**Kick-off: five-axis bridge machining centre for stone**

Stone yards that buy from us saw slabs on one machine and carve blocks on another. They want one machine that saws, mills and polishes, wet, in abrasive slurry, on two shifts. We plan 15 a year.

**Work**
- Saw a slab of 3.2 x 2.0 m, 30 mm thick, right through along both directions.
- Carry a block of 10 t, up to 800 mm high, and work its top with a vertical tool 350 mm long.
- Tilt the spindle to horizontal and turn it through a full circle.
- Drive a 1,000 mm saw blade (95 kg with arbor and guard) with 15 kW at 40 m/s rim speed.
- Traverse at 30 m/min over the table and 8 m/min vertically.
- Hold 0.5 mm over the table.
- Change between ten tools and the blade unattended.

**Fits**
- Customers own ISO 50 tools and clamps with DIN 508 nuts for 22 mm slots.
- Supply: 400 V three-phase, 50 kW; air at 6 bar; water, 50 l/min at 3 bar.
- Clear height in the hall is 5.5 m. Forklifts load from the front and need 2.7 m of width; large slabs come by crane.
- At most 14 t without stone, for the floor. The crane we erect with lifts 2.5 t.

**Safety**
- The head must not fall if power, air or one part of its drive fails.
- The doors stay locked until everything is at rest.

**Cost and shop**
Works cost should stay under 160,000 euros. We are steel fabricators and machine builders. Our mill takes work up to 2.5 m long; only the grinder takes longer pieces, up to 7 m. Two fitters erect each machine.

**Design reasoning**

**What has to move**

The block weighs 10 t, so I first ask whether the stone or the bridge should travel. A moving table would be about 11.6 t with its load. A travelling bridge, with carriage, ram, head and blade, comes to about 4 t by my estimate. The bridge moves and the table stays anchored to the floor.

A portal on tall legs would put its rails down in the slurry and carry the legs' mass along. I raise the rails instead, on two fixed shoulders with their tops at 1,900 mm. The bridge runs on short trucks, a carriage crosses it, and a ram hangs in front with the two rotary axes below.

The strokes follow from the work. A 1,000 blade cutting 30 deep must run past each end of the slab by √(500² − 470²) = 171 mm, so X needs 3,540; I give it 3,800. Y gets 4,110. At the front, the ram can stand 710 before the table's edge, which is just what a horizontal spindle with a 355 tool needs; 240 more would drive that tool into the doors. At the rear it reaches the tool rack with 30 to spare.

Z is 1,400 between its stops, and its limit switches trip some 45 before each. At the top, a 355 tool then clears the table by about 875. At the bottom, a horizontal spindle's axis lies about 275 above the table.

**Long beams without a long mill**

The shoulders are bought box section, 406 x 660 x 9.5, each on three legs. With the carriage at one end, the nearer truck puts about 26 kN on its shoulder. Over the 2.74 m between legs this bends the beam 0.04 mm.

For the bridge I try the same section. The carriage and head weigh 1.7 t, and over 5.69 m between seats they would bend it 0.25 mm. A box welded from 12.7 and 9.5 plate, 482 deep and 710 high with eleven ribs, bends 0.15, so I take the extra welding. Hanging the ram in front also twists it. About 8.8 kN m gives some 0.2 mm at table height, and more because of the hand holes in its back.

Neither weldment fits the mill. Their rail beds are 25.4 flats, ground to 25 and tapped after welding. Trucks and carriage do fit, so their bearing seats are milled 1.5 deep after welding. The bridge sits on ground truck heads and is dowelled once it is square.

The table meets the same limit. A slotted plate 4 m long couldn't be milled, so I lay twelve extruded aluminium slats side by side, and each gap forms a 22 T-slot. At 15 machines that is 460 m of section a year, enough to pay for a die. Under the 10 t block the middle beam takes about 62 kN. Its moment of 10 kN m on 366 cm³ is 28 MPa. The slats, which span 1,214 between the beams, see under 25.

**Driving the three slides**

A 50 mm ball screw 4.5 m long whirls near 600 rpm even with both ends fixed, which is only 6 m/min at a 10 mm lead. X and Y therefore get module 3 racks. A 63.66 pinion moves 200 mm a turn, so 3,000 rpm through 15:1 allows 40 m/min; I run Y at 35.

One Y drive would have to drag the far truck, 5.58 m away, through guide blocks 510 apart. Each truck gets its own 4 kW servo, and the controller pairs them. Each gives 12.7 N m x 15 x 0.95 / 0.0318 m = 5.7 kN. X uses the same servo and gearbox, and all three slides use size 45 rails. The cost target decides that: one set of parts, bought in larger lots. The worst block, at the front of a truck, carries about 25 kN.

Z is short enough for a screw, 50 x 10, belted 2:1 from a 4 kW servo. Ram, head and blade weigh about 985 kg, or 9.7 kN, and the servo can push 14 kN. A 125 bore cylinder at 6 bar carries 6.9 kN of the weight, so the screw works lightly.

For the falling-head case, the motor's spring brake is worth about 30 kN at the screw. That is no help if the belt breaks, so the cylinder has a spring-applied rod lock of 12 kN acting directly on the ram. The motor's encoder doesn't notice such a break. A read head on the carriage therefore follows a magnetic tape on the ram, and when it and the encoder differ by 5 mm, the safety controller lets the lock close.

**A head that can hold the blade**

A one-armed head would hang cradle, spindle and blade, 355 kg, some 250 mm off a single reducer: 870 N m before any cutting. I use a fork. The left arm holds the B reducer, which also locates the axis; the right arm has a ball bearing free to float 0.5 each way.

With the spindle horizontal, the blade sits 530 from B and pulls 95 x 9.81 x 0.53 = 494 N m. The spindle's own offset adds perhaps 130. The 2.5 kW servo gives 7.9 x 0.8 x 105 x 1.5 = 995 N m. A spring-applied caliper holds B at rest.

C's drive carries no weight moment; its main bearings take the tilting. The blade's 440 N rim force at 530 asks 233 N m, against 1,010 from a 160:1 hollow reducer. Its 70 bore takes the cables and hoses down the middle, with about 2 m of free length in the ram to twist through 270° each way.

The spindle is bought: ISO 50, 23 kW, 220 N m. A 1,000 blade at 40 m/s turns at 764 rpm, and 220 N m x 80 rad/s is 17.6 kW.

The fork is hollow so that cables, reducer and brake lie inside it; the B servo reaches partly into the left arm, and its belt runs outside the arm, under a housing. As a weldment it would be many small curved plates. At 15 a year a sand casting in iron is simpler: parted on its middle plane, 1.5° draft, walls of 14 to 17. The cradle is cast too. The drive housing and spindle hood carry no load and are printed in PA12, which saves moulds; brass sleeves take the screws' force.

**Slurry, hoses and people**

Pleated bellows cover the X and Y rails and racks. The gutters under the X bellows have 7.5 holes for their M6 screws; 6.6 would leave 0.3 each way, too little over 2,100 of welded beam. The ram's rails stay in the open, so their screw holes are capped and their blocks have wipers. Lip seals close both rotary axes, and air purges the spindle's labyrinth. Six 4 mm nozzles could pass 50 l/min at 11 m/s, but some 20 m of 13 mm hose lead to them, and at 3 bar I expect only about 30 l/min. Three cable chains follow Y, X and Z.

Eleven tools can stand in forks on a stainless bar that a cylinder tilts to shed slurry. The blade parks with its guard on the right wall. Three telescopic leaves a side close the front, with a guard lock between them.

**Putting it up**

Shoulders come first, with rails and trucks, then table and tool rack. The bridge is lowered on, and the carriage goes on with its screw and ram already fitted. C drive, fork and cradle follow from below, and the B drive from the side. Bellows, chains, walls, blade holder, doors and console come last. To change a spindle, the fitter takes off the right arm's cap and the water hose, draws the service plug out through the right trunnion, undoes eight screws and lowers the spindle. A hatch in the ram reaches the C servo.

**Check**

- Slab: met, with a sacrificial board under it to save the slats; travel is 3,800 x 4,110.
- Block: met; 28 of 235 MPa in the table beam, under 25 of about 170 in the slats, about 875 mm under the tool.
- Tilt and turn: met; 100° and 270° each way.
- Blade: met; 17.6 kW, with 995 N m on B against about 620 of weight, or 860 if the whole rim force pulls down.
- Speed: met; 40, 35 and 10 m/min.
- 0.5 mm: not met yet. Bending and twist use much of it before calibration. A 10 K rise also lengthens the bridge 0.67 mm between its rails, which the shoulders must absorb. Over the table's 3.96 m that is 0.48 mm and leaves almost nothing for other errors; along Y the shoulders grow 0.31 mm over the table's 2.58 m. So a temperature probe is glued inside the bridge, and the controller corrects X by it. Each shoulder needs one too, to correct Y, before the 0.5 mm can be tested; its seat and its lead are still to be worked out, and the model doesn't have it yet.
- Tools: met; eleven places and the blade.
- ISO 50 tools and 22 mm slots: met; a 69.85 taper at 7:24, and a 40 x 16 undercut for the nuts.
- Supply: met in normal work; 23 kW of spindle and 21 kW of servos are 44 kW at the shafts. Losses would bring that to about 50 if every motor gave its full power at once, which cutting doesn't ask. The spindle's chiller and the cabinet's own draw must still be added, and the controller must cap the total at 50. Air is used at 6 bar. The water drawn stays within the supply, but whether about 30 l/min cools the tools well enough is to be tested.
- Height: met; 4.91 m with the ram up.
- Front opening: met; 2.98 m at the lock.
- Slabs by crane: met; the ram's axis parks 820 behind the table.
- Mass: about 12 t, met by estimate; the electrical cabinet stands apart and isn't counted.
- Heaviest lift: met by estimate; a shoulder is about 1.9 t.
- Falling head: to be tested. If the belt breaks, the ram's sensor trips the rod lock. The air still carries its 6.9 kN, so the lock's 12 kN must hold 9.7 − 6.9 = 2.8 kN and have 9.2 left to stop a moving ram. The 2.8 kN speed up 985 kg by 2.84 m/s². The 5 mm show after 0.06 s, and I allow the lock 0.1 s to bite: from 10 m/min the ram then does 0.167 + 2.84 x 0.16 = 0.62 m/s and has sunk 63 mm, and the 9.2 kN stop it in 21 more. With the air gone too, the 12 kN are only 1.24 times the static load. So a stronger, quicker lock must be sought, and the risk assessment must settle whether 84 mm counts as falling. Nothing notices a break of B's belt, which lets spindle and blade swing down: B needs a sensor at the trunnion to trip its caliper, and the model has none yet.
- Door lock: to be tested with the stop circuit.
- Slurry on two shifts: not shown; the life of guides, screw and seals must be worked out, first for the ram's open rails.
- Two fitters: not shown; the erection must be planned step by step.
- Cost: not costed; it must be priced against the 160,000 euros before release. Shared rails and drives, bought sections and printed covers serve it.

Some weak spots stay open. From full speed X and Y need about 45 of the 50 mm between limit switch and buffer, so the stop must react within milliseconds, and the controller must slow both before the switches. C has no hard stop, only its encoder; it needs a trailing stop to save its cables. A tilted tool can reach walls and doors near the ends of travel, so the controller fences it; for the same reason not every side of a block that fills the table can be worked. People stand behind those doors, so the front Y stops let the ram no further out than the work needs. Even on the buffers, a 355 tool and the blade, whose rim reaches √(533² + 500²) = 731 from B, stay some 60 short of the leaves, though the blade's guard and hoses may touch them, and tool and blade may strike the door posts, which stand 100 further in, so leaves and posts must move out; behind the side walls, a shoulder's width keeps people clear. The spindle's water hose loops below the right arm and may touch stone in low work. The fork's bearing rings are heavier than its walls and need chills in the mould.

design.py (build123d, millimetres) builds the pieces and their assembly, and ends with product, the parts list, where each made piece names the folder of its shop programs. Part 1 of 7:

FILE: design.py
"""Five-axis bridge machining centre for stone: two shoulders, bridge (Y), carriage (X), ram (Z) and fork head (C, B)."""

import functools
import math
from collections import Counter, defaultdict, namedtuple
from contextlib import contextmanager
from types import SimpleNamespace

from build123d import *


# ---------------------------------------------------------------- stock, materials, colours
T2, T3, T5, T6, T10, T13, T16, T19, T25, T32 = 1.9, 3.04, 4.76, 6.35, 9.53, 12.7, 15.88, 19.05, 25.4, 31.75  # sheet and plate
BEND_R = {T2: 2.5, T3: 4, T5: 6}  # inside radius on the brake
PITCH = {3: 0.5, 4: 0.7, 5: 0.8, 6: 1, 8: 1.25, 10: 1.5, 12: 1.75, 16: 2, 20: 2.5, 24: 3}
CLEAR = {3: 3.4, 4: 4.5, 5: 5.5, 6: 6.6, 8: 9, 10: 11, 12: 13.5, 16: 17.5, 24: 25}
S235, S355, DC01, C45, INOX = "mild steel S235", "structural steel S355", "steel DC01", "steel C45", "stainless steel 304"
WHITE, GREY, PALE, BLUE, DARK = "#e4e3e8 paint", "#bdbbba paint", "#b4c2cb paint", "#0f6cb8 paint", "#23272e paint"
BRIGHT, BLACK, RUBBER = "stainless steel", "black plastic", "black rubber"
X, Y, Z = Vector(1, 0, 0), Vector(0, 1, 0), Vector(0, 0, 1)
LEFT, RIGHT = -1, 1

Y_TRAVEL, X_TRAVEL, OVERRUN = (-1260, 2850), (-1830, 1970), 65  # working travel, and the run from its ends to the buffers
Y_RANGE, X_RANGE = ((low - OVERRUN, high + OVERRUN) for low, high in (Y_TRAVEL, X_TRAVEL))
Z_RANGE = (-1120, 280)
C_POSE, B_POSE, C_SWING, B_SWING = -23, -45, 270, 100

# ---------------------------------------------------------------- guides and drives
RAIL_W, RAIL_H, RAIL_PITCH, RAIL_END, RAIL_SEAT = 45, 38, 105, 22.5, 21  # size 45 profile rail, M12
BLOCK_W, BLOCK_L, BLOCK_H, BLOCK_GRID = 86, 139, 70, 60  # its block, four M10
BED = 25  # rail beds and seat plates are ground to this from T25
SEAT_CUT, SEAT_CORNER, BLOCK_SEAT, SUPPORT_SEAT = 1.5, 10, (120, 100), (184, 70)  # seats that are milled into welded plates
Y_HOLES, X_HOLES, Z_HOLES = 51, 46, 21  # screws in each rail
RACK_W, RACK_H, RACK_PITCH, RACK_BOLT = 26, 29, 250, 15  # module 3; widths from the pitch line
Y_RACK_HOLES, X_RACK_HOLES = 22, 16
PINION_D, PINION_W, PINION_LIFT, MESH = 63.66, 30, 3, 0.2  # 20 helical teeth: 200 mm a turn
RACK_OFF = PINION_D / 2 + MESH
RACK_RATIO, Z_RATIO, C_RATIO, B_REDUCER, B_BELT = 15, 2, 160, 105, 1.5
DRIVE_PLATE, DRIVE_BOLTS, DRIVE_HOLE = (203.2, 139.7), (170, 100), 130
GEARBOX_D, GEARBOX_L, GEARBOX_NOSE, GEARBOX_PCD, GEARBOX_SHAFT = 115, 160, 80, 100, 32
KEY_UP, GRUB, GRUB_Z = 2.5, (5, 6), 26  # a key over its shaft; the set screw on it, and its place from a servo's flange
PINION_TIP = T19 + T32 + BLOCK_H - PINION_LIFT  # from the gearbox's face
Servo = namedtuple("Servo", "frame length pilot pcd flange shaft reach")
AXIS_SERVO = Servo(130, 270, 110, 145, 14, 24, 50)
BRAKE_SERVO = AXIS_SERVO._replace(length=330)
HEAD_SERVO = Servo(100, 185, 95, 115, 12, 19, 40)
STOP, STOP_L, BUFFER_D, BUFFER_L, BUFFER_UP = 50.8, 82.55, 40, 30, 55
STOP_REACH = STOP + BUFFER_L  # striker's middle to stop block's middle, as they meet
SENSOR_D, SENSOR_L, SENSOR_OUT = 18, 65, 8
SWITCH_REACH = STOP_REACH + 22  # a limit switch trips on the stop block 15 past the working travel, and leaves 50 to brake in
GREASER_THREAD, GREASER_REACH = 12, 69
CHAIN_W, CHAIN_H, CHAIN_LINK, CHAIN_WALL, TONGUE, TONGUE_T, TONGUE_BOLTS = 140, 76, 85, 1.4, 60, 4, 90

# ---------------------------------------------------------------- shoulders; widths count from the middle of the machine
WALL_X, WALL_TOP, WALL_SEAM, WALL_FOOT, WALL_FRONT, WALL_REAR = 2680, 2480, 1520, 30, -40, 6100
SH_W, SH_H, SH_L, SH_WALL, SH_TOP = 406.4, 660.4, 6000, 9.525, 1900  # height and wall
SH_IN = WALL_X + T2 + T13
SH_X, SH_OUT, SH_LOW = SH_IN + SH_W / 2, SH_IN + SH_W, SH_TOP - SH_H
LEG_D, SOLE_Z = 254, 50
LEG_Z = SOLE_Z + T25
LEG_FRONTS = (-T10, 2980, SH_L + T10 - LEG_D)
SPLAY_H, TOE, TOE_H, TOE_W, SPLAY_INSET = 470, 385, 90, 88.9, 22
TOE_FLAT, TOE_BOLT, HEEL_BOLT = 50, 340, -340  # from the leg's outer face
EARTH_AT = (35, 170)  # on the sole
END_TOP, TRAY_Z, TRAY_TOP, TRAY_L, TRAY_BOLT_Z = 2045, 1805, 2255, 2995, 1842
TRAY_W = {LEFT: 290, RIGHT: 520}
TRAY_KNEE = {LEFT: 210, RIGHT: 375}
TRAY_BOLTS, TRAY_BRACKETS = (300, 1100, 1900, 2700), (1450, 3000, 4550)
Y_RAIL_X, Y_PINION_X, Y_STOP_X, Y_BED_X = 2790, 2890, 3000, 2856
Y_BED_W, Y_BED_L, Y_BED_MID = 203.2, 5560, 3100
SIDE_SEAMS, REAR_SEAMS = (WALL_FRONT, 1510, 3160, 4810, WALL_REAR), (-WALL_X, -1390, 260, 1910, WALL_X)
SEAM_GAP, SEAM_BOLT, END_BOLT, UPRIGHT_W, UPRIGHT_Z = 2, 25, 110, 76.2, (100, 2440)
LOWER_ROWS, UPPER_ROWS, WALL_LIP = (200, 712, 1280), (1630, 1885, 2245), 22
BATTENS, BATTEN_ROWS = (-680, 0, 680), (1280, 1535)  # behind the level seam of each full panel
TUBE, SILL_Z, SILL_H = 50.8, 54, 101.6
CONNECTOR_AT, CONNECTOR_BOLTS = (2550, 1560), (200, 120)  # on the right shoulder
WALL_GLAND, TRAY_HOLE, TAPS = (2150, 710), 72, [(x, 1909) for x in (-850, -780)]
PROBE_H = 14  # height of the bridge's temperature probe

# ---------------------------------------------------------------- ram and carriage
RAM_X, RAM_Y, RAM_W, RAM_D, RAM_WALL, RAM_FOOT, RAM_TOP = -215, 1770, 304.8, 406.4, 9.525, 2290, 4630
RAM_BACK, RAM_TUBE = RAM_Y + RAM_D / 2, RAM_FOOT + 2 * BED
Z_RAIL_X, Z_RAIL_MID, Z_BLOCKS, RISER = 110, 3425, (2712, 3230), 44.2
CAR_FRONT = RAM_BACK + BED + BLOCK_H + RISER
CAR_BACK = CAR_FRONT + T32
CAR_L, CAR_R, CAR_LOW, MAST_W, MAST_TOP, MAST_D = -730, 160, 2545, 210, 4340, 130
X_BLOCKS, X_STRIKER, X_PINION, X_GREASER = (-615, 45), -20, (0, 2400), -420
CAR_RIBS, CAR_RIB_D = (CAR_LOW, 2820, 3067), 76  # across the plate's back: their undersides and depth
SCREW_D, SCREW_LEAD, SCREW_H, NUT_D, NUT_L, NUT_PCD = 50, 10, 60, 75, 150, 93  # DIN 69051 50 x 10
SCREW_Y, SCREW_END, NUT_TOP, NUT_FLANGE = CAR_FRONT + SEAT_CUT - SCREW_H, 35, 3930, 16
HOUSING, HOUSING_BOLTS = (127, 101.6, 76.2), ((-50, 14), (50, 14), (-50, 36), (50, 36))
HOUSING_DOWELS, DOWEL_OUT = ((-20, 25), (20, 25)), 12  # they take the screw's thrust
HOUSING_Z = NUT_TOP - NUT_FLANGE - HOUSING[2]
LOW_SUPPORT, TOP_SUPPORT, SUPPORT_BOLTS = (2550, 37), (4230, 61), 130  # BF40 and BK40: underside, thickness
TOP_ROWS, TOP_DOWELS = 33, 50  # the BK40 has two rows of screws, and two dowels take the thrust
Z_PULLEYS, Z_BELT_PITCH, Z_BELT_CENTRES, BELT_W = (44, 22), 8, 306.7, 20  # HTD 880-8M
Z_BELT_Z, MAST_BOLTS = MAST_TOP + T19 + T13 + 15, (120, 70)
CYL_AT, CYL_Z, CYL_W, CYL_L, CYL_BORE, CYL_ROD, CYL_BOLTS, CYL_CAP = (-455, 1960), 3237, 140, 1620, 125, 32, 110, 50  # ISO 15552
CYL_SEAT, ROD_SEAT, CYL_GUSSET_H = (170, 232), 2800, 190
ROD_LOCK, PISTON = 100, 50  # the lower cap with its rod lock, and the piston
BOX_X, BOX_Z, BOX_W, BOX_H, BOX_FRONT, BOX_WALL = 252, 3735, 279.4, 254, 1650, 4.763
BOARD, BOARD_BOLTS, BOARD_AT, SPACER_L = (150, 80), [(x, y) for x in (-70, 0, 70) for y in (-35, 35)], (225, 3792), 15
TERMINALS, TERMINAL_Y, SUPPLY_X = (-54, -35, -16, 16, 35, 54), 32, 68  # three valves, pump, laser, switches
VALVES_AT, VALVE_BOLTS, BOX_INLET = (195, 3680), 100, (334, 3700)
Z_CHAIN_Y, Z_CHAIN_LOW, Z_CHAIN_ENDS, DUCT_W, DUCT_D, DUCT_LOW = 1730, 3180, (4062, 3540), 165, 105, 4132
RAM_INLET, RAM_PLATE, RAM_PLATE_Z, RAM_HATCH = 4330, (266, 290), 2770, 200
SHELF, SHELF_GAP, DISC_D = (-760, 108, 1530), (-495, -50, 1556), 1270  # left, right, front
SHELF_BOLTS, DISC_BOLTS = (-690, -540, -10, 80), ((-730, 1600), (-730, 2045), (50, 1600), (50, 2045))
LUBE_AT, LUBE_BOX, LUBE_BOLTS = (-602, 1872), (203.2, 304.8, 400), 170
LUBE_FILLER, LUBE_SIGHT = 60, 210  # heights of the filling nipple and of the sight hole
REGULATOR_AT, REGULATOR_BOLTS, GREASE_WAY = (-590, 3780), 60, (-480, 2790)
RAM_TAPE, TAPE_AT, TAPE_GAP = (20, Z_RANGE[1] - Z_RANGE[0] + 80, 2), (1935, 3030), 4  # on the ram's right side; y and z of its read head
RAM_SENSOR, RAM_SENSOR_BOLTS, RAM_SENSOR_X = (30, 60, 20), 32, RAM_X + RAM_W / 2 + RAM_TAPE[2] + TAPE_GAP

# ---------------------------------------------------------------- bridge and trucks
BEAM_FRONT, BEAM_BACK, BEAM_HALF, BEAM_SEAT, BEAM_TOP = CAR_BACK - SEAT_CUT + BLOCK_H + BED, 2720, 2965, 2520, 3255
BEAM_LOW = BEAM_SEAT + BED
BEAM_H, BEAM_INNER, BEAM_MID = BEAM_TOP - BEAM_LOW, BEAM_BACK - BEAM_FRONT - T13 - T10, (BEAM_TOP + BEAM_LOW) / 2
RIBS, RIB_PITCH = 11, 540
X_RAILS, X_RAIL_MID, X_BED, X_RACK_MID = (2640, 3160), -215, (76.2, 4800), 70
DECK_Z, DECK_BACK = BEAM_TOP + BED + BLOCK_H, 2520
X_FOLDS = ((2105, 2518), (2105, 3257), (2205, 3385), (DECK_BACK, 3385))  # crest of the X bellows: y, z
X_FRAME = ((2080, 2518), (2080, 3266), (2190, 3407), (DECK_BACK, 3407))
X_FRAME_BOLTS = ((2091, 2600), (2091, 2880), (2091, 3160), (2470, 3397))
X_BELLOWS_ENDS, PLEAT, PLEAT_D, FABRIC, CUFF, PACK = (-2807, 2375), 64, 36, 0.8, 6, 235  # a pleat opens to PLEAT, and closes to twice the fabric
GUTTER_Z, GUTTER_FRONT, GUTTER_L, GUTTER_BOLTS = 2515, 2098, 2500, (200, 900, 1600, 2300)
GUTTER_X = {side: X_BELLOWS_ENDS[1] - GUTTER_L + side * GUTTER_L / 2 for side in (LEFT, RIGHT)}
RUNNER_Y, RUNNER_H = 2500, 92  # under the top of the X bellows
COVER_BAR, COVER_END, COVER_TOP, COVER_ROWS = 88.9, 2988, 3276, (2590, 2910, 3235)
COVER_BARS = {LEFT: (-2850,), RIGHT: (2420, 2900)}
X_CHAIN_Y, X_CHAIN_TOP, X_CHAIN_LOOP, X_CHAIN_ENDS = 2625, 3765, -1870, (-520, -440)
TRUCK_Z = SH_TOP + BED + BLOCK_H - SEAT_CUT
TRUCK_X, TRUCK_Y, Y_BLOCKS, Y_STRIKER, Y_PINION_Y = (2720, 3035), (2070, 2910), (2150, 2660), 2490, 2820
POST_X, POST_Y, POST_W, POST_D = 2836, 2408, 203.2, 355.6
SEAT_X, SEAT_Y, SEAT_W, SEAT_D, SEAT_BOLTS = 2845, 2450, 290, 580, (150, 520)
SEAT_DOWELS, Y_GREASER = [(0, y) for y in (-260, 260)], 2680
Y_FOLDS = ((2712, SH_TOP + 2), (2712, 2026), (3072, 2026), (3072, SH_TOP + 2))
Y_FRAME_BOLTS = ((2735, 2036), (3030, 2036))
Y_CHAIN_X, Y_CHAIN_R, Y_CHAIN_LOOP, Y_CHAIN_ENDS = 3360, 150, 4150, (3150, 2480)

# ---------------------------------------------------------------- head; sizes count from where C and B cross
B_Z, FORK_TOP, FORK_R, FORK_OUT, FORK_WALL, FORK_DRAFT = 1600, 605, 170, 340, 17, 1.5
FORK_IN = {LEFT: 200, RIGHT: 220}
FORK_BACK = ((334, 255), (292, 470), (255, 562), (205, 597))  # an arm's outer side: x, z
FORK_KNEE, FORK_ARCH, FORK_LEAN, FORK_NECK, FORK_CROWN = 290, 490, 55, 140, 335
FORK_TAPER, FORK_BLEND, FORK_EDGE, FORK_CHEEK = 262, 40, 12, 14
PAD_R, PAD_TOP, HATCH_R, HATCH_TOP, BELLY_D = 168, 250, 145, 232, 170
COVER_BOLTS = ((-111, -111), (111, -111), (-157, 40), (157, 40), (-157, 225), (157, 225))
FLOOR_BOLTS, FLOOR_BOSS = ((-95, 140), (95, 140), (-95, 210), (95, 210)), (22, 5)  # each in a spot-faced boss
ARM_PLUGS = ((-60, -118), (60, -118))  # they hold the casting on the mill and are plugged afterwards
SEAT_R, SEAT_OFF, SEAT_PCD, B_PILOT, PILOT_PLAY = 120, 50, 210, 190, 0.15
B_BEARING, B_SEAL, C_SEAL = (120, 180, 28), (130, 160, 12), (160, 190, 15)
B_FLOAT, LIMITER_L, LIMITER_HOLE = 0.5, 8, 9.4  # the reducer locates B, and the bearing floats each way
CRADLE_AF, CRADLE_FLAT, CRADLE_ENDS, CRADLE_FACE, CRADLE_BOSS = 280, 116, (-270, 200), 142, 196
SPINDLE_D, SPINDLE_SEAT, SPINDLE_ROOM, SPINDLE_PCD, SPINDLE_NOSE = 220, 55, 236, 244, 355
FLANGE_T, FLANGE_PCD, TRUNNION_PCD, WAY_D, TRUNNION_WAY = 50, 168, 100, 70, 56
FLANGE_FACE, FLANGE_HOLDS = CRADLE_FACE + FLANGE_T, [(0, -70), (0, 70)]  # two holes hold it on the mill
DISC_X, BRAKE_D, BRAKE_T, CALIPER_NOSE = 292, 250, 10, 90
B_STOP_D, B_STOP_R, B_OVERRUN = 18, 112, 3  # two pins on the brake disc meet the caliper's nose past B's range
PLUG_D, PLUG_IN, PLUG_HEAD, PLUG_PCD = 55.6, 22, 45, 71  # the spindle's service plug
B_OUTPUT_L, B_MOTOR_X, B_MOTOR_Z, B_PULLEYS, B_BELT_PITCH, B_BELT_W = 93, 412, 174.5, (48, 32), 5, 15  # HTD 550-5M
B_BELT_X, B_HOUSING, B_STEP = B_MOTOR_X + T13 + 7, (140, 122), 30
CAP_D, CAP_H, CAP_PCD = 270, 32, 250
LASER_AT, LASER_BOLTS = (218, 506), 60
C_RING_D, C_RING_H, C_RING_ROOM, C_RING_PCD, C_CLAMP, C_CLAMP_PCD = 325, 72, 292, 308, (288, 20), 270
C_PILOT, C_PCD, C_HUB_PCD, C_SPIGOT, C_MOTOR, C_OUT, FOOT_BOLTS = 220, 240, 128, 100, (100, 100), 4, (240, 344)
FOOT_DOWELS, C_DOWEL = [(0, y) for y in (-183, 183)], 8
DIAMOND_D, DIAMOND_LAND, DIAMOND_SHANK = 7.9, 1.5, (10, 16)  # the pilot centres the C reducer, and one diamond pin clocks it
C_HUB_H = RAM_FOOT - C_OUT - B_Z - FORK_TOP
STOP_PIN, PIN_BORE = (18, 90), 10  # diameter, and from the spindle's axis; it is hollow and waters the blade
NOZZLE_D, NOZZLE_AIM, KEY_W, KEY_SLOT = 4, 15, 25.4, 25.7  # the jets meet near the tool's tip; ISO 50 drive keys
TAPER_D, TAPER_L, TAPER_SLOPE, HOLDER_D, HOLDER_GROOVE, TOOL_L = 69.85, 101.6, 7 / 24, 97.5, (7, 15, 86), 355  # ISO 50, 7:24

# ---------------------------------------------------------------- table, doors, tool rack, blade station, console
SLATS, SLAT_PITCH, SLOT, SLAT_H, SLAT_BOLTS, TABLE_X, TABLE_Y = 12, 330, 22, 36, 200, -165, (1220, 3800)
SLOT_W, SLOT_H, SLOT_FLOOR, SLOT_DRAIN = 40, 16, 4, 2  # the undercut of a 22 T-slot, for DIN 508 nuts
TABLE_W, TABLE_BEAM, TABLE_TIES = SLATS * SLAT_PITCH, (152.4, 203.2, 9.525), (-1880, -630, 630, 1880)
TABLE_ROWS = (TABLE_Y[0] + TABLE_BEAM[0] / 2, sum(TABLE_Y) / 2, TABLE_Y[1] - TABLE_BEAM[0] / 2)
LEAF_W, LEAF_H, LEAF_D, LEAF_Z, LEAF_Y, LEAF_STEP, LEAF_SHIFT = 1200, 2000, 30, 40, -460, 40, 28
DOOR_X, DOOR_STROKE = {LEFT: 2410, RIGHT: 1800}, 750
WINDOW, WINDOW_Z, WINDOW_R, PANE_T, PANE_LAP = (540, 950), 1323, 85, 8, 40
SLIDE_ROWS = ((34, 1945), (95, 1885))  # front stage, rear stage
SLIDE_L, SLIDE_H, FRONT_BOLTS, LEAF_BOLTS = 1150, 43, (340, -545), (450, -450)
JAMB_Z = (50, 2030)
JAMB_ROWS, JAMB_BOLT = (150, 900, 1500, 1950), 520
LEAF_ROWS = sorted([1030, *(LEAF_Z + z + off for z in SLIDE_ROWS[1] for off in (-45, 45))])  # the rear leaf is held above and below each slide
DOOR_POST, DOOR_POST_D, DOOR_PAD = LEAF_BOLTS[0], 101.6, 28.575  # the post stands behind the slides' screws
STIFFENER_X, STIFFENER_Z, STIFFENER_BOLTS = 410, (830, 1840), (857, 879, 1259, 1281, 1650, 1672, 1817)  # in the right front leaf
BOND_STUD, KICK_BOLTS = (-550, 1798), ((300, 220), (-20, 220))
HANDLE_AT, HANDLE_L, LATCH_AT, LOCK_BOLTS = (-573, 1360), 150, (-543, 1368), (-570, -520)
PLACES, PLACE_PITCH, PLACE_X, PLACE_Y, RACK_Y, BAR_Z, BAR_D = 11, 185, -1075, 4590, 4720, 967, 101.6
BAR_L, RACK_TUBE, RACK_TOP, RACK_LOW, RACK_LEGS, TOOLS_IN = 1960, 88.9, 867, 175, (-865, -290, 290, 865), (3, 4, 5, 6, 7)
JOURNAL_D, JOURNAL_L, PILLOW_H, PILLOW_BOLTS, PILLOW_X, CRANK, TILT_FOOT, TILT_STROKE = 30, 95, 42.85, 120, 1020, 90, 395, 60
FORK_BOLTS, FORK_T, TILT_BORE = 60, 16, 63
GAUGE_AT, GAUGE_L, GAUGE_Z = (520, 4550), 550, 326  # within the blade's reach
BLADE_AT, BLADE_D, BLADE_OFF, GUARD_R, GUARD_W, GUARD_DROP = (2080, 4590, 1340), 1000, 175, 535, 76, 80
BLADE_BORE, BLADE_FLANGE, BLADE_PCD, GUARD_EYE, CARRIER_R = 95, 250, 140, 135, 170
JET_D, JET_R, JET_ANGLE, JET_BOSS = 8, 450, 25, T19  # one jet in each side of the guard
STATION_ARMS, STATION_BAR, STATION_BOLTS = (4070, 5110), (1140, 1260), ((-32, 1070), (32, 1070), (-32, 1270), (32, 1270))
SWIVEL_AT, SWIVEL_Z, SWIVEL_H, SWIVEL_BOLTS, STUB = (2790, 38.1), 2135, 40, 96, 76.2
POST_AT, POST_D_OUT, CONSOLE_TURN, ARM, CONSOLE_LOW, CONSOLE_X = (2105, -1250), 82.55, -44, (76.2, 63.5), 1080, 360
SCREEN_CASE, SCREEN, SCREEN_Z, SCREEN_UP, CASE_BOLTS, NECK = (645, 510, 66), (535, 335), 1664, 48, (615, 480), (63.5, 38.1)
BUTTON_ROW, BUTTONS, BUTTON_PITCH, KNOBS, STOP_X = -200, 8, 43.5, (98, 140, 182), 245
DESK, DESK_X, DESK_Z, DESK_FRONT, DESK_BACK = (670, 300), 325, 965, 105, 190
DRAWER, DRAWER_Z, DRAWER_STROKE, DRAWER_SLIDES = (550, 260, 44), 26, 180, (400, -160)  # its slides: apart, and their middle


def grid(w, h, at=(0, 0)):
    return [(at[0] + i * w / 2, at[1] + j * h / 2) for j in (-1, 1) for i in (-1, 1)]


def row(count, pitch, middle=0):
    return [middle + (i - (count - 1) / 2) * pitch for i in range(count)]


def ring(pcd, count, start=0, at=(0, 0)):
    turns = [math.radians(start + 360 * i / count) for i in range(count)]
    return [(at[0] + pcd / 2 * math.cos(a), at[1] + pcd / 2 * math.sin(a)) for a in turns]


def rail_length(count):
    return (count - 1) * RAIL_PITCH + 2 * RAIL_END


def pitch_radius(teeth, pitch):
    return teeth * pitch / math.tau


# ================================================================ features that the pieces share
Drilling = namedtuple("Drilling", "tag at along d depth blind pitch sink")
Fold = namedtuple("Fold", "start end legs radius")
SUB, ON_BASE = Mode.SUBTRACT, (Align.CENTER, Align.CENTER, Align.MIN)
drawing = []  # the piece in hand


def piece(entry):
    """Names a piece after its function, and keeps its stock, holes and folds for the workshop."""

    def named(draw):
        name = draw.__name__.removeprefix("make_").replace("_", " ").capitalize()
        card = SimpleNamespace(name=name, entry=entry, holes=[], folds=[], studs=[], section=None, length=0, blank=None, thickness=0, profile=None)

        @functools.cache
        @functools.wraps(draw)
        def make():
            drawing.append(card)
            shape = draw()
            drawing.pop()
            return shape

        make.card = card
        return make

    return named


def made(material, finish):
    return piece({"material": material, "finish": finish})


def bought(what, finish, grams, material="steel", **more):
    return piece({"bought": what, "finish": finish, "grams": grams, "material": material, **more})


def block(x, y, z, mode=Mode.ADD):
    """A box between the two ends given for each axis; one number is a width about 0."""
    spans = [sorted(v) if isinstance(v, tuple) else (-v / 2, v / 2) for v in (x, y, z)]
    with Locations(tuple((a + b) / 2 for a, b in spans)):
        Box(*(b - a for a, b in spans), mode=mode)


def peg(d, start, along, length, mode=Mode.ADD):
    with Locations(Plane(start, z_dir=along).location):
        Cylinder(d / 2, length, align=ON_BASE, mode=mode)


def disc(d, z0, z1, at=(0, 0), mode=Mode.ADD):
    peg(d, (*at, min(z0, z1)), Z, abs(z1 - z0), mode)


def outline(points, plane=Plane.XY):
    with BuildSketch(plane) as sketch:
        Polygon(*points, align=None)
    return sketch.sketch


def prism(points, z0, z1, mode=Mode.ADD):
    extrude(outline(points, Plane.XY.offset(z0)), z1 - z0, dir=Z, mode=mode)


def turned(*points, mode=Mode.ADD):
    """Revolves a half section of (diameter, z) about z."""
    for card in drawing[-1:]:
        card.profile = points
    revolve(outline([(d / 2, z) for d, z in points], Plane.XZ), Axis.Z, mode=mode)


def sheet(sketch, thickness):
    """A flat blank on z = 0."""
    drawing[-1].blank, drawing[-1].thickness = sketch, thickness
    extrude(sketch, thickness, dir=Z)


def ground_plate(sketch):
    """A blank of T25 on z = 0 that is ground flat to BED."""
    drawing[-1].blank, drawing[-1].thickness = sketch, T25
    extrude(sketch, BED, dir=Z)


def milled_seats(size, centres, z, way):
    """Flat seats, sunk along way into a plate's face at z."""
    with BuildSketch(Plane.XY.offset(z)) as seats:
        with Locations(*centres):
            RectangleRounded(*size, SEAT_CORNER)
    extrude(seats.sketch, SEAT_CUT, dir=way, mode=SUB)


def rectangle(x, y, radius=0):
    (x0, x1), (y0, y1) = (sorted(v) if isinstance(v, tuple) else (-v / 2, v / 2) for v in (x, y))
    with BuildSketch() as sketch:
        with Locations(((x0 + x1) / 2, (y0 + y1) / 2)):
            RectangleRounded(x1 - x0, y1 - y0, radius) if radius else Rectangle(x1 - x0, y1 - y0)
    return sketch.sketch


def flange(start, end, *legs, radius=None):
    """Folds the blank's edge from start to end, the blank on its left. Each leg is (angle upward, straight length)."""
    card = drawing[-1]
    t, r = card.thickness, radius or BEND_R[card.thickness]
    card.folds.append(Fold(start, end, legs, r))
    edge = Vector(end) - Vector(start)
    under, way = Vector(0, 0), Vector(1, 0)
    with BuildSketch(Plane(Vector(start), x_dir=edge.cross(Z), z_dir=-edge)) as section:
        with BuildLine():
            Line(under, under + Y * t)
            for angle, straight in legs:
                up = Z.cross(way)
                centre = under + up * (r + t if angle > 0 else -r)
                way = way.rotate(Axis.Z, angle)
                for face in (under, under + up * t):
                    arc = [centre + (face - centre).rotate(Axis.Z, angle * part) for part in (0, 0.5, 1)]
                    ThreePointArc(*arc)
                    Line(arc[2], arc[2] + way * straight)
                under = centre + (under - centre).rotate(Axis.Z, angle) + way * straight
            Line(under, under + Z.cross(way) * t)
        make_face()
    extrude(section.sketch, edge.length, dir=edge.normalized())


def setback(t):
    """From the outside of a square bend to where its flats begin."""
    return BEND_R[t] + t


def sawn(section, length, sketch):
    drawing[-1].section, drawing[-1].length = section, length
    extrude(sketch, length, dir=Z)


def box_section(w, h, wall, length):
    with BuildSketch() as sketch:
        RectangleRounded(w, h, 2 * wall)
        RectangleRounded(w - 2 * wall, h - 2 * wall, wall, mode=SUB)
    sawn({"type": "box", "w": w, "h": h, "wall": wall, "r": 2 * wall}, length, sketch.sketch)


def flat_bar(w, h, length, ground_to=0):
    """Flat bar along z; if it is ground, the stock comes off its +y face."""
    sawn({"type": "rect", "w": w, "h": h}, length, rectangle(w, (-h / 2, (ground_to or h) - h / 2)))


def round_bar(d, length, wall=0):
    with BuildSketch() as sketch:
        Circle(d / 2)
        if wall:
            Circle(d / 2 - wall, mode=SUB)
    sawn({"type": "tube", "d": d, "wall": wall} if wall else {"type": "round", "d": d}, length, sketch.sketch)


def holes(tag, d, points, along=-Z, depth=0, blind=False, pitch=0, sink=0):
    """Holes that enter at the points. Points of two numbers lie on top of a blank, and go through it."""
    card = drawing[-1]
    depth = depth or card.thickness
    points = [Vector(*p, card.thickness) if len(p) == 2 else Vector(p) for p in points]
    card.holes += [Drilling(tag, p, along, d, depth, blind, pitch, sink) for p in points]
    with Locations(*(Plane(p, z_dir=along).location for p in points)):
        Cylinder(d / 2, depth, align=ON_BASE, mode=SUB)
        if sink:
            Cone(sink / 2, 0, sink / 2, align=ON_BASE, mode=SUB)
        if blind:
            core, bottom = (round(d - pitch, 1), depth + 3 * pitch) if pitch else (d - 0.2, depth + 0.5)
            Cylinder(core / 2, bottom, align=ON_BASE, mode=SUB)
            with Locations((0, 0, bottom)):
                Cone(core / 2, 0, 0.3 * core, align=ON_BASE, mode=SUB)


def clear(tag, size, points, along=-Z, depth=0, sink=0):
    holes(tag, CLEAR[size], points, along, depth, sink=sink)


def tapped(tag, size, points, along=-Z, depth=0, blind=False, pitch=0):
    holes(tag, size, points, along, depth, blind, pitch or PITCH[size])


def stud(size, start, along, length, pitch=0):
    """A male thread on a bought part."""
    drawing[-1].studs.append(Drilling("stud", Vector(start), along, size, length, False, pitch or PITCH[size], 0))
    peg(size, start, along, length)


def at_z(points, z):
    return [(x, y, z) for x, y in points]


def at_y(points, y):
    return [(x, y, z) for x, z in points]


def at_x(points, x):
    return [(x, y, z) for y, z in points]


def hexagon(across_flats, z0, z1, mode=Mode.ADD):
    prism(ring(across_flats / math.cos(math.pi / 6), 6), z0, z1, mode)


def octagon(w, h, corner):
    a, b = w / 2, h / 2
    return [(a, corner - b), (a, b - corner), (a - corner, b), (corner - a, b), (-a, b - corner), (-a, corner - b), (corner - a, -b), (a - corner, -b)]


# ================================================================ bought: screws and nuts
# Cap screws are class 12.9 with zinc flake; button and sunk screws, plugs and the cross pin are stainless A2;
# all that have no lock nut go in with threadlocker.
HEADS = {  # head diameter, head height, key
    "ISO4762": {3: (5.5, 3, 2.5), 4: (7, 4, 3), 5: (8.5, 5, 4), 6: (10, 6, 5), 8: (13, 8, 6), 10: (16, 10, 8), 12: (18, 12, 10), 16: (24, 16, 14)},
    "ISO7380": {4: (7.6, 2.2, 2.5), 5: (9.5, 2.75, 3), 6: (10.5, 3.3, 4), 8: (14, 4.4, 5)},
    "ISO10642": {8: (17.9, 4.96, 5)},
}
CAP, BUTTON, SUNK = HEADS
SCREW_NAMES = {CAP: "Cap screw", BUTTON: "Button screw", SUNK: "Sunk screw"}


@functools.cache
def screw(standard, size, length):
    head, high, key = HEADS[standard][size]

    @piece({"bought": f"{standard} M{size}x{length}", "finish": "zinc steel" if standard == CAP else BRIGHT})
    def make_screw():
        top = {
            CAP: [(size, 0), (head, 0), (head, 0.9 * high), (0.9 * head, high), (0, high)],
            BUTTON: [(size, 0), (head, 0), (head, 0.15 * high), (0.8 * head, 0.65 * high), (0.5 * head, high), (0, high)],
            SUNK: [(size, -high), (head, 0), (0, 0)],
        }[standard]
        with BuildPart() as part:
            turned((0, -length), (size - 1, -length), (size, 0.5 - length), *top)
            hexagon(key, top[-1][1] - 0.55 * high, top[-1][1], SUB)
        return part.part

    make_screw.card.name = f"{SCREW_NAMES[standard]} M{size}x{length}"
    return make_screw


def nut(size, across_flats, high, insert=0):
    with BuildPart() as part:
        hexagon(across_flats, 0, high)
        if insert:
            disc(0.9 * across_flats, high, high + insert)
        disc(size, 0, high + insert, mode=SUB)
    return part.part


@piece({"bought": "ISO10511 M4"})
def make_m4_lock_nut():
    return nut(4, 7, 3.2, 1.8)


@piece({"bought": "ISO7040 M6"})
def make_m6_lock_nut():
    return nut(6, 10, 5.2, 1.8)


@piece({"bought": "ISO7040 M8"})
def make_m8_lock_nut():
    return nut(8, 13, 6.8, 2.4)


@piece({"bought": "ISO4032 M24"})
def make_m24_nut():
    return nut(24, 36, 21.5)


@piece({"bought": "ISO4035 M24"})
def make_m24_thin_nut():
    return nut(24, 36, 12)


def grub(size, length):
    with BuildPart() as part:
        turned((0, -length), (0.8 * size, -length), (size, 0.1 * size - length), (size, 0), (0, 0))
        hexagon(size / 2, -0.39 * length, 0, SUB)
    return part.part


@piece({"bought": f"ISO4026 M{GRUB[0]}x{GRUB[1]}"})
def make_set_screw():
    return grub(*GRUB)


@piece({"bought": "ISO4026 M8x10", "finish": BRIGHT})
def make_screw_plug():
    return grub(8, 10)


def pin(d, length):
    with BuildPart() as part:
        turned((0, 0), (0.8 * d, 0), (d, 0.1 * d), (d, length - 0.1 * d), (0.8 * d, length), (0, length))
    return part.part


@piece({"bought": "ISO2338 12x32"})
def make_dowel():
    return pin(12, 32)


@bought(f"hardened and ground diamond locating pin, vented shank {DIAMOND_SHANK[0]} p6 x {DIAMOND_SHANK[1]}, head {DIAMOND_D} x {DOWEL_OUT}", "steel", 13)
def make_reducer_dowel():
    """Its lands lie on x, and it is relieved along y, toward the reducer's pilot. The reducer's flange covers its shoulder."""
    shank, end, r, land = DIAMOND_SHANK[0] + 0.02, DOWEL_OUT + DIAMOND_SHANK[1], C_DOWEL / 2, DIAMOND_LAND / 2
    with BuildPart() as part:
        turned((0, 0), (DIAMOND_D - 2, 0), (DIAMOND_D, 2), (DIAMOND_D, DOWEL_OUT), (shank, DOWEL_OUT), (shank, end - 1), (shank - 1, end), (0, end))
        for side in (LEFT, RIGHT):
            prism([(-r, side * land), (0, side * (r - 1)), (r, side * land), (r, side * C_DOWEL), (-r, side * C_DOWEL)], 0, DOWEL_OUT, SUB)
    return part.part


@piece({"bought": "ISO2338 6x50", "finish": BRIGHT})
def make_cross_pin():
    return pin(6, 50)


@bought("flanged compression limiter for M6, 9 x 8", "brass", 3, "brass")
def make_limiter():
    with BuildPart() as part:
        turned((6.4, 0), (9, 0), (9, LIMITER_L), (12, LIMITER_L), (12, LIMITER_L + 1), (6.4, LIMITER_L + 1))
        holes("screw", 6.4, [(0, 0, LIMITER_L + 1)], -Z, LIMITER_L + 1)
    return part.part


@bought("ring cable lug M8 for 16 mm2", "zinc steel", 8, "copper")
def make_earth_lug():
    with BuildPart() as part:
        disc(16, 0, 2)
        block(10, (0, 16), (0, 2))
        peg(9, (0, 14, 5), Y, 18)
        clear("earth", 8, [(0, 0, 2)], -Z, 2)
    return part.part


@bought("levelling foot M24 x 110, pad 100, for floor anchors", BRIGHT, 1400)
def make_levelling_foot():
    with BuildPart() as part:
        turned((0, 0), (100, 0), (100, 10), (50, 20), (0, 20))
        hexagon(36, 20, 36)
        stud(24, (0, 0, 36), Z, 74)
    return part.part


# ================================================================ bought: guides, racks, servos and gearboxes
def rail_section(play=0.0):
    half, waist = RAIL_W / 2 + play, RAIL_W / 2 - 5 + play
    side = [(half, 0), (half, 12), (waist, 17), (waist, 23), (half, 28), (half, RAIL_H + play)]
    return side + [(-x, y) for x, y in side[::-1]]


def rail(count):
    with BuildPart() as part:
        half = rail_length(count) / 2
        prism(rail_section(), -half, half)
        seats = [(0, RAIL_SEAT, z) for z in row(count, RAIL_PITCH)]
        holes("bed", 14, seats, -Y, RAIL_SEAT)
        holes("head", 20, seats, Y, RAIL_H - RAIL_SEAT)
    return part.part


@bought("profile rail size 45 x 5295, hardened and ground", "steel", 55000)
def make_y_rail():
    return rail(Y_HOLES)


@bought("profile rail size 45 x 4770, hardened and ground", "steel", 49600)
def make_x_rail():
    return rail(X_HOLES)


@bought("profile rail size 45 x 2145, hardened and ground", "steel", 22300)
def make_z_rail():
    return rail(Z_HOLES)


@bought("brass cap 20 x 4 for the screw holes of a size 45 rail", "brass", 10, "brass")
def make_rail_cap():
    with BuildPart() as part:
        turned((0, 0), (19, 0), (20.04, 0.5), (20.04, 4), (0, 4))
    return part.part


@bought("linear ball guide block size 45, preloaded, with wipers and a grease reservoir", "steel", 2700)
def make_guide_block():
    with BuildPart() as part:
        block(BLOCK_W, (9.5, BLOCK_H), 97)
        block(BLOCK_W - 2, (10, BLOCK_H - 2), BLOCK_L)
        prism(rail_section(0.04), -BLOCK_L, BLOCK_L, SUB)
        tapped("load", 10, at_y(grid(BLOCK_GRID, BLOCK_GRID), BLOCK_H), -Y, 19, blind=True)
    return part.part


def rack(count):
    """Drawn to its pitch line, which lies at x = 0."""
    with BuildPart() as part:
        block((0, RACK_W), (0, RACK_H), count * RACK_PITCH)
        seats = [(RACK_BOLT, 20, z) for z in row(count, RACK_PITCH)]
        holes("bed", 9, seats, -Y, 20)
        holes("head", 15, seats, Y, RACK_H - 20)
    return part.part


def pinion():
    with BuildPart() as part:
        disc(PINION_D, 0, PINION_W)
        disc(GEARBOX_SHAFT, 0, PINION_W, mode=SUB)
        block((0, GEARBOX_SHAFT / 2 + 3.3), 10, (0, PINION_W), SUB)  # keyway, DIN 6885
    return part.part


Y_RACK_SET, X_RACK_SET = (f"helical rack and pinion set, module 3, 20 teeth, {n * RACK_PITCH} long" for n in (Y_RACK_HOLES, X_RACK_HOLES))


@bought(Y_RACK_SET, "blackened steel", 32000)
def make_y_rack():
    return rack(Y_RACK_HOLES)


@bought(X_RACK_SET, "blackened steel", 23500)
def make_x_rack():
    return rack(X_RACK_HOLES)


@bought(Y_RACK_SET, "steel", 560)
def make_y_pinion():
    return pinion()


@bought(X_RACK_SET, "steel", 560)
def make_x_pinion():
    return pinion()


def servo_plug(servo):
    """One keyed socket for power, brake and encoder, on the case's +y side."""
    return 0, servo.frame / 2 + 30, 75 - servo.length


def servo_case(servo):
    frame, length = servo.frame, servo.length
    with BuildPart() as part:
        prism(octagon(frame, frame, 6), -servo.flange, 0)
        prism(octagon(frame, frame, 0.31 * frame), 45 - length, -servo.flange)
        disc(0.75 * frame, -length, 45 - length)
        disc(servo.pilot - 0.02, 0, 4)
        peg(26, servo_plug(servo), -Y, 34)
        peg(14, servo_plug(servo), -Y, 12, SUB)
        disc(servo.shaft + 0.1, -30, 4, mode=SUB)
        disc(frame / 2 + 0.1, 59.9 - length, -29.9, mode=SUB)
        clear("flange", 8, at_z(ring(servo.pcd, 4, 45), -servo.flange), Z, servo.flange)
    return part.part


def servo_shaft(servo):
    with BuildPart() as part:
        disc(servo.frame / 2, 60 - servo.length, -30)
        disc(servo.shaft, -30, servo.reach)
        block((0, servo.shaft / 2 + KEY_UP), 6, (servo.reach - 28, servo.reach - 2))  # its key
    return part.part


AXIS_MOTOR = "brushless servo motor 400 V 4 kW, 12.7 N m, 3000 rpm, absolute encoder, thermal protector"
BRAKE_MOTOR = "brushless servo motor 400 V 4 kW, 12.7 N m, 3000 rpm, absolute encoder, thermal protector, 24 V spring brake 24 N m"
HEAD_MOTOR = "brushless servo motor 400 V 2.5 kW, 7.9 N m, 3000 rpm, absolute encoder, thermal protector"


@bought(AXIS_MOTOR, "black paint", 12000)
def make_axis_servo():
    return servo_case(AXIS_SERVO)


@bought(AXIS_MOTOR, "steel", 4000)
def make_axis_rotor():
    return servo_shaft(AXIS_SERVO)


@bought(BRAKE_MOTOR, "black paint", 14500)
def make_z_servo():
    return servo_case(BRAKE_SERVO)


@bought(BRAKE_MOTOR, "steel", 4500)
def make_z_rotor():
    return servo_shaft(BRAKE_SERVO)


@bought(HEAD_MOTOR, "black paint", 4500)
def make_head_servo():
    return servo_case(HEAD_SERVO)


@bought(HEAD_MOTOR, "steel", 1500)
def make_head_rotor():
    return servo_shaft(HEAD_SERVO)


def keyed_bore(d, z0, z1, hub, grub_z):
    """Slips on a shaft and its key; a set screw bears on the key."""
    disc(d + 0.02, z0, z1, mode=SUB)
    block((0, d / 2 + KEY_UP + 0.3), 6, (z0, z1), SUB)
    tapped("key", GRUB[0], [(hub / 2, 0, grub_z)], -X, (hub - d) / 2 - KEY_UP)


def servo_seat(servo, z, at=(0, 0), up=1):
    """The pilot recess and four M8 that take a servo, in a face at z that looks up (1) or down (-1)."""
    disc(servo.pilot, z, z - 5 * up, at, SUB)
    tapped("servo", 8, at_z(ring(servo.pcd, 4, 45, at), z), -Z * up, 16, blind=True)


GEARBOX = f"planetary gearbox {RACK_RATIO}:1, size 115, 260 N m, 420 peak, 3 arcmin"


@bought(GEARBOX, "#3a66a8 paint", 7000)
def make_gearbox():
    with BuildPart() as part:
        disc(GEARBOX_D, 30 - GEARBOX_L, 0)
        prism(octagon(AXIS_SERVO.frame, AXIS_SERVO.frame, 6), -GEARBOX_L, 30 - GEARBOX_L)
        disc(GEARBOX_NOSE - 0.02, 0, 70)
        disc(GEARBOX_SHAFT + 8.1, 0, 70, mode=SUB)
        disc(70.1, -99.1, 0.1, mode=SUB)
        disc(56.1, 9.9 - GEARBOX_L, -99.1, mode=SUB)
        disc(40, -GEARBOX_L, 10 - GEARBOX_L, mode=SUB)
        tapped("plate", 10, at_z(ring(GEARBOX_PCD, 4, 45), 0), -Z, 18, blind=True)
        servo_seat(AXIS_SERVO, -GEARBOX_L, up=-1)
        peg(8, (0, 0, GRUB_Z - GEARBOX_L), X, AXIS_SERVO.frame, SUB)  # to reach the set screw
    return part.part


@bought(GEARBOX, "steel", 700)
def make_gearbox_input():
    with BuildPart() as part:
        disc(56, 10 - GEARBOX_L, -99.5)
        keyed_bore(AXIS_SERVO.shaft, 10 - GEARBOX_L, AXIS_SERVO.reach + 2 - GEARBOX_L, 56, GRUB_Z - GEARBOX_L)
    return part.part


@bought(GEARBOX, "steel", 3000)
def make_gearbox_output():
    with BuildPart() as part:
        disc(70, -99, 0)
        disc(GEARBOX_SHAFT + 8, 0, PINION_TIP - PINION_W)
        disc(GEARBOX_SHAFT + 0.03, 0, PINION_TIP)
        block((0, GEARBOX_SHAFT / 2 + 3), 10, (PINION_TIP - PINION_W + 1, PINION_TIP - 1))  # its key
    return part.part


@bought("rubber buffer 40 x 30 with M8 stud", RUBBER, 70, "rubber")
def make_buffer():
    with BuildPart() as part:
        disc(BUFFER_D, 0, BUFFER_L)
        stud(8, (0, 0, 0), -Z, 16)
    return part.part


@bought("automatic grease cartridge 125 ml, M12, with a brush for a rack", "#c9ccd0 plastic", 260, "PA6")
def make_rack_greaser():
    with BuildPart() as part:
        hexagon(19, 0, 12)
        turned((0, 12), (18, 12), (56, 30), (56, 105), (48, 112), (0, 112))
        stud(GREASER_THREAD, (0, 0, 0), -Z, 16)
        disc(9, -GREASER_REACH, -16)
    return part.part


def barrel_sensor():
    with BuildPart() as part:
        stud(SENSOR_D, (0, 0, 0), Z, SENSOR_L - 10, pitch=1)
        disc(12, SENSOR_L - 10, SENSOR_L)
    return part.part


@bought("inductive limit switch M18 x 1, 24 V, 8 mm, with M12 plug", "brass", 60)
def make_limit_switch():
    return barrel_sensor()


@bought("lock nut M18 x 1", "brass", 8, "brass")
def make_switch_nut():
    with BuildPart() as part:
        hexagon(24, 0, 4)
        tapped("switch", SENSOR_D, [(0, 0, 0)], Z, 4, pitch=1)
    return part.part


@bought("optical proximity sensor M18 x 1, 24 V, 200 mm, with M12 plug", BRIGHT, 60)
def make_blade_sensor():
    return barrel_sensor()


@bought("surface temperature probe 20 x 20, 24 V, 4 to 20 mA, for gluing", "aluminium", 12, "aluminium")
def make_temperature_probe():
    with BuildPart() as part:
        block(20, 20, (0, 8))
        disc(8, 8, PROBE_H)
    return part.part


RAM_SCALE = f"coarse magnetic length scale: tape 20 x 2 x {RAM_TAPE[1]}, and a sealed absolute read head, 24 V, that reads across up to 8 mm"


@bought(RAM_SCALE, BRIGHT, 300)
def make_ram_tape():
    width, length, thick = RAM_TAPE
    with BuildPart() as part:
        block(width, length, (0, thick))
    return part.part


@bought(RAM_SCALE, "aluminium", 120, "aluminium")
def make_ram_sensor():
    deep, high, thick = RAM_SENSOR
    with BuildPart() as part:
        block(deep, high, (0, thick))
        peg(10, (0, high / 2, thick / 2), Y, 8)
        tapped("arm", 6, [(0, y, thick) for y in row(2, RAM_SENSOR_BOLTS)], -Z, 9, blind=True)
    return part.part


# ================================================================ bought: the Z screw, its belt and the balance cylinder
BALL_SCREW = "ball screw 50 x 10, ground, with preloaded flanged nut, wipers and a grease reservoir"
NUT_BOLTS = [p for p in ring(NUT_PCD, 12) if abs(p[1]) < NUT_PCD / 3]
SCREW_ENDS = LOW_SUPPORT[0], Z_BELT_Z + BELT_W + 2


@bought(BALL_SCREW, "steel", 25500)
def make_ball_screw():
    low, top = sum(LOW_SUPPORT) - SCREW_ENDS[0], TOP_SUPPORT[0] - SCREW_ENDS[0]
    length = SCREW_ENDS[1] - SCREW_ENDS[0]
    with BuildPart() as part:
        disc(40.01, 0, low)
        disc(39.99, top, top + TOP_SUPPORT[1])
        stud(40, (0, 0, top + TOP_SUPPORT[1]), Z, 25, pitch=1.5)
        disc(SCREW_D, low, top)
        disc(SCREW_END, 0, length)
        block((0, SCREW_END / 2 + KEY_UP), 6, (length - 24, length - 2))  # its key
    return part.part


@bought(BALL_SCREW, "steel", 3400)
def make_ball_nut():
    with BuildPart() as part:
        disc(110, -NUT_FLANGE, 0)
        block(120, 85, (-NUT_FLANGE, 0), Mode.INTERSECT)
        disc(NUT_D - 0.03, -NUT_L, 0)
        disc(SCREW_D + 0.1, -NUT_L, 0, mode=SUB)
        clear("flange", 10, at_z(NUT_BOLTS, 0), -Z, NUT_FLANGE)
    return part.part


def support_case(thick, rows=(0,), dowels=()):
    with BuildPart() as part:
        block(160, (-10, SCREW_H), (0, thick))
        block(100, (-50, 0), (0, thick))
        disc(58.1, 0, thick, mode=SUB)
        disc(66.1, 4.9, thick - 4.9, mode=SUB)
        clear("plate", 12, [(x, -10, thick / 2 + z) for x in row(2, SUPPORT_BOLTS) for z in rows], Y, SCREW_H + 10)
        for x in dowels:
            holes("dowel", 12, [(x, SCREW_H, thick / 2)], -Y, DOWEL_OUT + 2, blind=True)
    return part.part


def support_ring(thick, locknut=0):
    with BuildPart() as part:
        disc(58, 0, thick + locknut)
        disc(66, 5, thick - 5)
        disc(40, 0, thick, mode=SUB)
        if locknut:
            tapped("screw", 40, [(0, 0, thick)], Z, locknut, pitch=1.5)
    return part.part


BK40, BF40 = "BK40 screw support: paired angular-contact bearings and locknut", "BF40 screw support: floating ball bearing"


@bought(BK40, "blackened steel", 5500)
def make_top_support():
    return support_case(TOP_SUPPORT[1], row(2, TOP_ROWS), row(2, TOP_DOWELS))


@bought(BK40, "steel", 900)
def make_top_support_ring():
    return support_ring(TOP_SUPPORT[1], 22)


@bought(BF40, "blackened steel", 3000)
def make_low_support():
    return support_case(LOW_SUPPORT[1])


@bought(BF40, "steel", 300)
def make_low_support_ring():
    return support_ring(LOW_SUPPORT[1])

@bought("polyurethane ring buffer 90 x 68 x 73", "#d9b23a plastic", 200, "rubber")
def make_ring_buffer():
    length = NUT_TOP - NUT_L + Z_RANGE[0] - sum(LOW_SUPPORT)
    with BuildPart() as part:
        turned((68, 0), (90, 0), (90, length), (56, length), (56, 10), (68, 10))
    return part.part


def pulley(teeth, pitch, width, bore):
    """Drawn to its pitch circle, with two flanges. The teeth are left out."""
    d = 2 * pitch_radius(teeth, pitch)
    with BuildPart() as part:
        disc(d, -0.5, width + 0.5)
        disc(d + 8, -2, -0.5)
        disc(d + 8, width + 0.5, width + 2)
        keyed_bore(bore, -2, width + 2, d, width / 2)
    return part.part


def belt(pulleys, pitch, centres, width):
    radii = [pitch_radius(teeth, pitch) for teeth in pulleys]
    lean = math.asin((radii[0] - radii[1]) / centres)
    with BuildPart() as part:
        for extra, mode in ((2.5, Mode.ADD), (0, SUB)):
            a, b = (r + extra for r in radii)
            big, small = (a * math.cos(lean), a * math.sin(lean)), (b * math.cos(lean), centres + b * math.sin(lean))
            with BuildSketch() as loop:
                with BuildLine():
                    ThreePointArc((-big[0], big[1]), (0, -a), big)
                    Line(big, small)
                    ThreePointArc(small, (0, centres + b), (-small[0], small[1]))
                    Line((-small[0], small[1]), (-big[0], big[1]))
                make_face()
            extrude(loop.sketch, width, dir=Z, mode=mode)
    return part.part


@bought("toothed pulley HTD 44-8M-20, bore 35", "steel", 1500)
def make_screw_pulley():
    return pulley(Z_PULLEYS[0], Z_BELT_PITCH, BELT_W, SCREW_END)


@bought("toothed pulley HTD 22-8M-20, bore 24", "steel", 380)
def make_z_motor_pulley():
    return pulley(Z_PULLEYS[1], Z_BELT_PITCH, BELT_W, BRAKE_SERVO.shaft)


@bought("toothed belt HTD 880-8M-20", RUBBER, 100, "rubber")
def make_z_belt():
    return belt(Z_PULLEYS, Z_BELT_PITCH, Z_BELT_CENTRES, BELT_W)


BALANCE = "pneumatic cylinder ISO 15552, bore 125, stroke 1420, cushioned, with rod coupler and a spring-applied 12 kN rod lock that its 24 V valve releases"
CYL_PORT, LOCK_VALVE = (0, -CYL_W / 2 - 25, 28), (-CYL_W / 2 - 25, 0, 70)


@bought(BALANCE, "aluminium", 23000, "aluminium")
def make_balance_cylinder():
    with BuildPart() as part:
        prism(octagon(CYL_W, CYL_W, 8), 0, ROD_LOCK)
        prism(octagon(CYL_W, CYL_W, 8), CYL_L - CYL_CAP, CYL_L)
        disc(CYL_BORE + 10, CYL_CAP, CYL_L - CYL_CAP)
        for at in grid(CYL_BOLTS - 6, CYL_BOLTS - 6):
            disc(32, CYL_CAP, CYL_L - CYL_CAP, at)
        disc(59.9, -30, 0)
        peg(26, CYL_PORT, Y, 26)
        peg(30, LOCK_VALVE, X, 26)
        disc(CYL_BORE, ROD_LOCK, CYL_L - CYL_CAP, mode=SUB)
        disc(CYL_ROD + 0.1, -30, ROD_LOCK, mode=SUB)
        tapped("seat", 12, at_z(grid(CYL_BOLTS, CYL_BOLTS), 0), Z, 22, blind=True)
    return part.part


@bought(BALANCE, "chrome", 13000)
def make_balance_rod():
    crown = CYL_Z + CYL_L - CYL_CAP - Z_RANGE[1] - ROD_SEAT
    with BuildPart() as part:
        disc(CYL_ROD, 0, crown)
        disc(CYL_BORE - 0.1, crown - PISTON, crown)
        hexagon(46, 0, 90)
        stud(24, (0, 0, 0), -Z, 46)
    return part.part


@bought("relieving precision air regulator G1/2 with non-return valve and pressure switch, 24 V", "#55585e plastic", 900, "aluminium")
def make_regulator():
    with BuildPart() as part:
        block(84, 60, (0, 6))
        block(44, 60, (6, 70))
        peg(40, (0, 30, 40), Y, 50)
        disc(42, 70, 85)
        clear("plate", 6, at_z([(x, 0) for x in row(2, REGULATOR_BOLTS)], 6), -Z, 6)
    return part.part


@bought("solenoid valve island, three 3/2 valves, 24 V 5 W each, and a regulated outlet for sealing air", "aluminium", 700, "aluminium")
def make_valve_island():
    with BuildPart() as part:
        block(120, 70, (0, 18))
        for x in row(3, 26):
            block((x - 11, x + 11), 66, (18, 62))
        clear("plate", 6, at_z([(x, 0) for x in row(2, VALVE_BOLTS)], 18), -Z, 18)
    return part.part


@bought("electric grease pump 24 V 30 W, 2 litres, with filling nipple, level switch and an eight-way distributor", "#c9ccd0 plastic", 4500, "aluminium")
def make_grease_pump():
    with BuildPart() as part:
        block(130, 200, (0, 8))
        block(130, 130, (8, 120))
        disc(125, 120, 320)
        peg(12, (-65, 0, LUBE_FILLER), -X, 25)
        clear("shelf", 8, at_z([(0, y) for y in row(2, LUBE_BOLTS)], 8), -Z, 8)
    return part.part


@bought("hexagon spacer M3 x 15, male and female", "brass", 3, "brass")
def make_board_spacer():
    with BuildPart() as part:
        hexagon(5.5, 0, SPACER_L)
        stud(3, (0, 0, 0), -Z, 6)
        tapped("board", 3, [(0, 0, SPACER_L)], -Z, 7, blind=True)
    return part.part


@bought("heavy-duty connector box for the cabinet's cables: 400 V 63 A, feedback, 24 V, air, water", "#8d9094 paint", 5000, "aluminium")
def make_connector_box():
    with BuildPart() as part:
        block(CONNECTOR_BOLTS[0] + 24, CONNECTOR_BOLTS[1] + 24, (0, 8))
        block(CONNECTOR_BOLTS[0] - 24, CONNECTOR_BOLTS[1] + 24, (8, 110))
        for x in row(3, 56):
            block((x - 22, x + 22), 110, (110, 135))
        clear("plate", 8, at_z(grid(*CONNECTOR_BOLTS), 8), -Z, 8)
    return part.part


# ================================================================ bought: bellows and cable chains
def inset(path, by):
    """An open line of corners, moved to its right."""
    points = [Vector(p) for p in path]
    sides = [(b - a).normalized().cross(Z) for a, b in zip(points, points[1:])]
    pairs = zip(sides[:1] + sides, sides + sides[-1:])
    return [tuple(p + (a + b) * (by / (1 + a.dot(b))))[:2] for p, (a, b) in zip(points, pairs)]


def bellows(folds, frame, bolts, length):
    """Pleats along z between two steel cuffs. Those that aren't drawn out lie in a pack at the far end, drawn smooth."""
    opened, inner = length - 2 * CUFF - PACK, inset(folds, PLEAT_D + FABRIC)[::-1]
    count = math.ceil(opened / PLEAT)
    valley, crest = (inset(folds, deep) + inset(folds, deep + FABRIC)[::-1] for deep in (PLEAT_D, 0))
    sections = [(crest if k % 2 else valley, CUFF + k * opened / (2 * count - 1)) for k in range(2 * count)]
    sections += [(crest, length - CUFF - 10), (valley, length - CUFF)]
    with BuildPart() as part:
        loft([outline(corners, Plane.XY.offset(z)) for corners, z in sections], ruled=True)
        for tag, z, way in (("near", CUFF, -1), ("far", length - CUFF, 1)):
            prism([*frame, *inner], z, z + way * CUFF)
            clear(tag, 6, at_z(bolts, z), Z * way, CUFF)
    return part.part


def shifted(points, origin):
    return [(a - origin[0], b - origin[1]) for a, b in points]


X_DATUM, Y_DATUM = (BEAM_FRONT, BEAM_LOW), (SH_X, SH_TOP)
Y_FRAME = (Y_FOLDS[0], (Y_FOLDS[0][0], END_TOP), (Y_FOLDS[-1][0], END_TOP), Y_FOLDS[-1])
X_SPANS = {LEFT: (X_BELLOWS_ENDS[0], CAR_L - T6), RIGHT: (CAR_R + T6, X_BELLOWS_ENDS[1])}
Y_SPANS = ((SWIVEL_AT[1] + 65, TRUCK_Y[0] - T6), (TRUCK_Y[1] + T6, SH_L))


def bellows_name(section, span, stretch):
    """It has pleats enough for its span and the axis's run away from it."""
    pleats = math.ceil((span[1] - span[0] + stretch - 2 * CUFF) / PLEAT)
    return f"pleated way bellows of coated fabric, {section} section, {pleats} pleats, {pleats * PLEAT + 2 * CUFF} open, {math.ceil(2 * pleats * FABRIC + 2 * CUFF)} closed"


def x_bellows(side):
    return bellows(*(shifted(p, X_DATUM) for p in (X_FOLDS, X_FRAME, X_FRAME_BOLTS)), X_SPANS[side][1] - X_SPANS[side][0])


def y_bellows(span):
    return bellows(*(shifted(p, Y_DATUM) for p in (Y_FOLDS, Y_FRAME, Y_FRAME_BOLTS)), span[1] - span[0])


@bought(bellows_name("L", X_SPANS[LEFT], X_RANGE[1]), "#1d1e22 fabric", 11000, "fabric")
def make_left_bellows():
    return x_bellows(LEFT)


@bought(bellows_name("L", X_SPANS[RIGHT], -X_RANGE[0]), "#1d1e22 fabric", 11000, "fabric")
def make_right_bellows():
    return x_bellows(RIGHT)


@bought(bellows_name("U", Y_SPANS[0], Y_RANGE[1]), "#1d1e22 fabric", 7000, "fabric")
def make_front_bellows():
    return y_bellows(Y_SPANS[0])


@bought(bellows_name("U", Y_SPANS[1], -Y_RANGE[0]), "#1d1e22 fabric", 7000, "fabric")
def make_rear_bellows():
    return y_bellows(Y_SPANS[1])


def hairpin(radius, lower, upper, height):
    """A band that runs along +x to x = 0, turns up about the origin and runs back."""
    with BuildSketch() as band:
        Circle(radius + height / 2)
        Circle(radius - height / 2, mode=SUB)
        Rectangle(2 * radius, 4 * radius, align=(Align.MAX, Align.CENTER), mode=SUB)
        for y, length in ((-radius, lower), (radius, upper)):
            with Locations((0, y)):
                Rectangle(length, height, align=(Align.MAX, Align.CENTER))
    return band.sketch
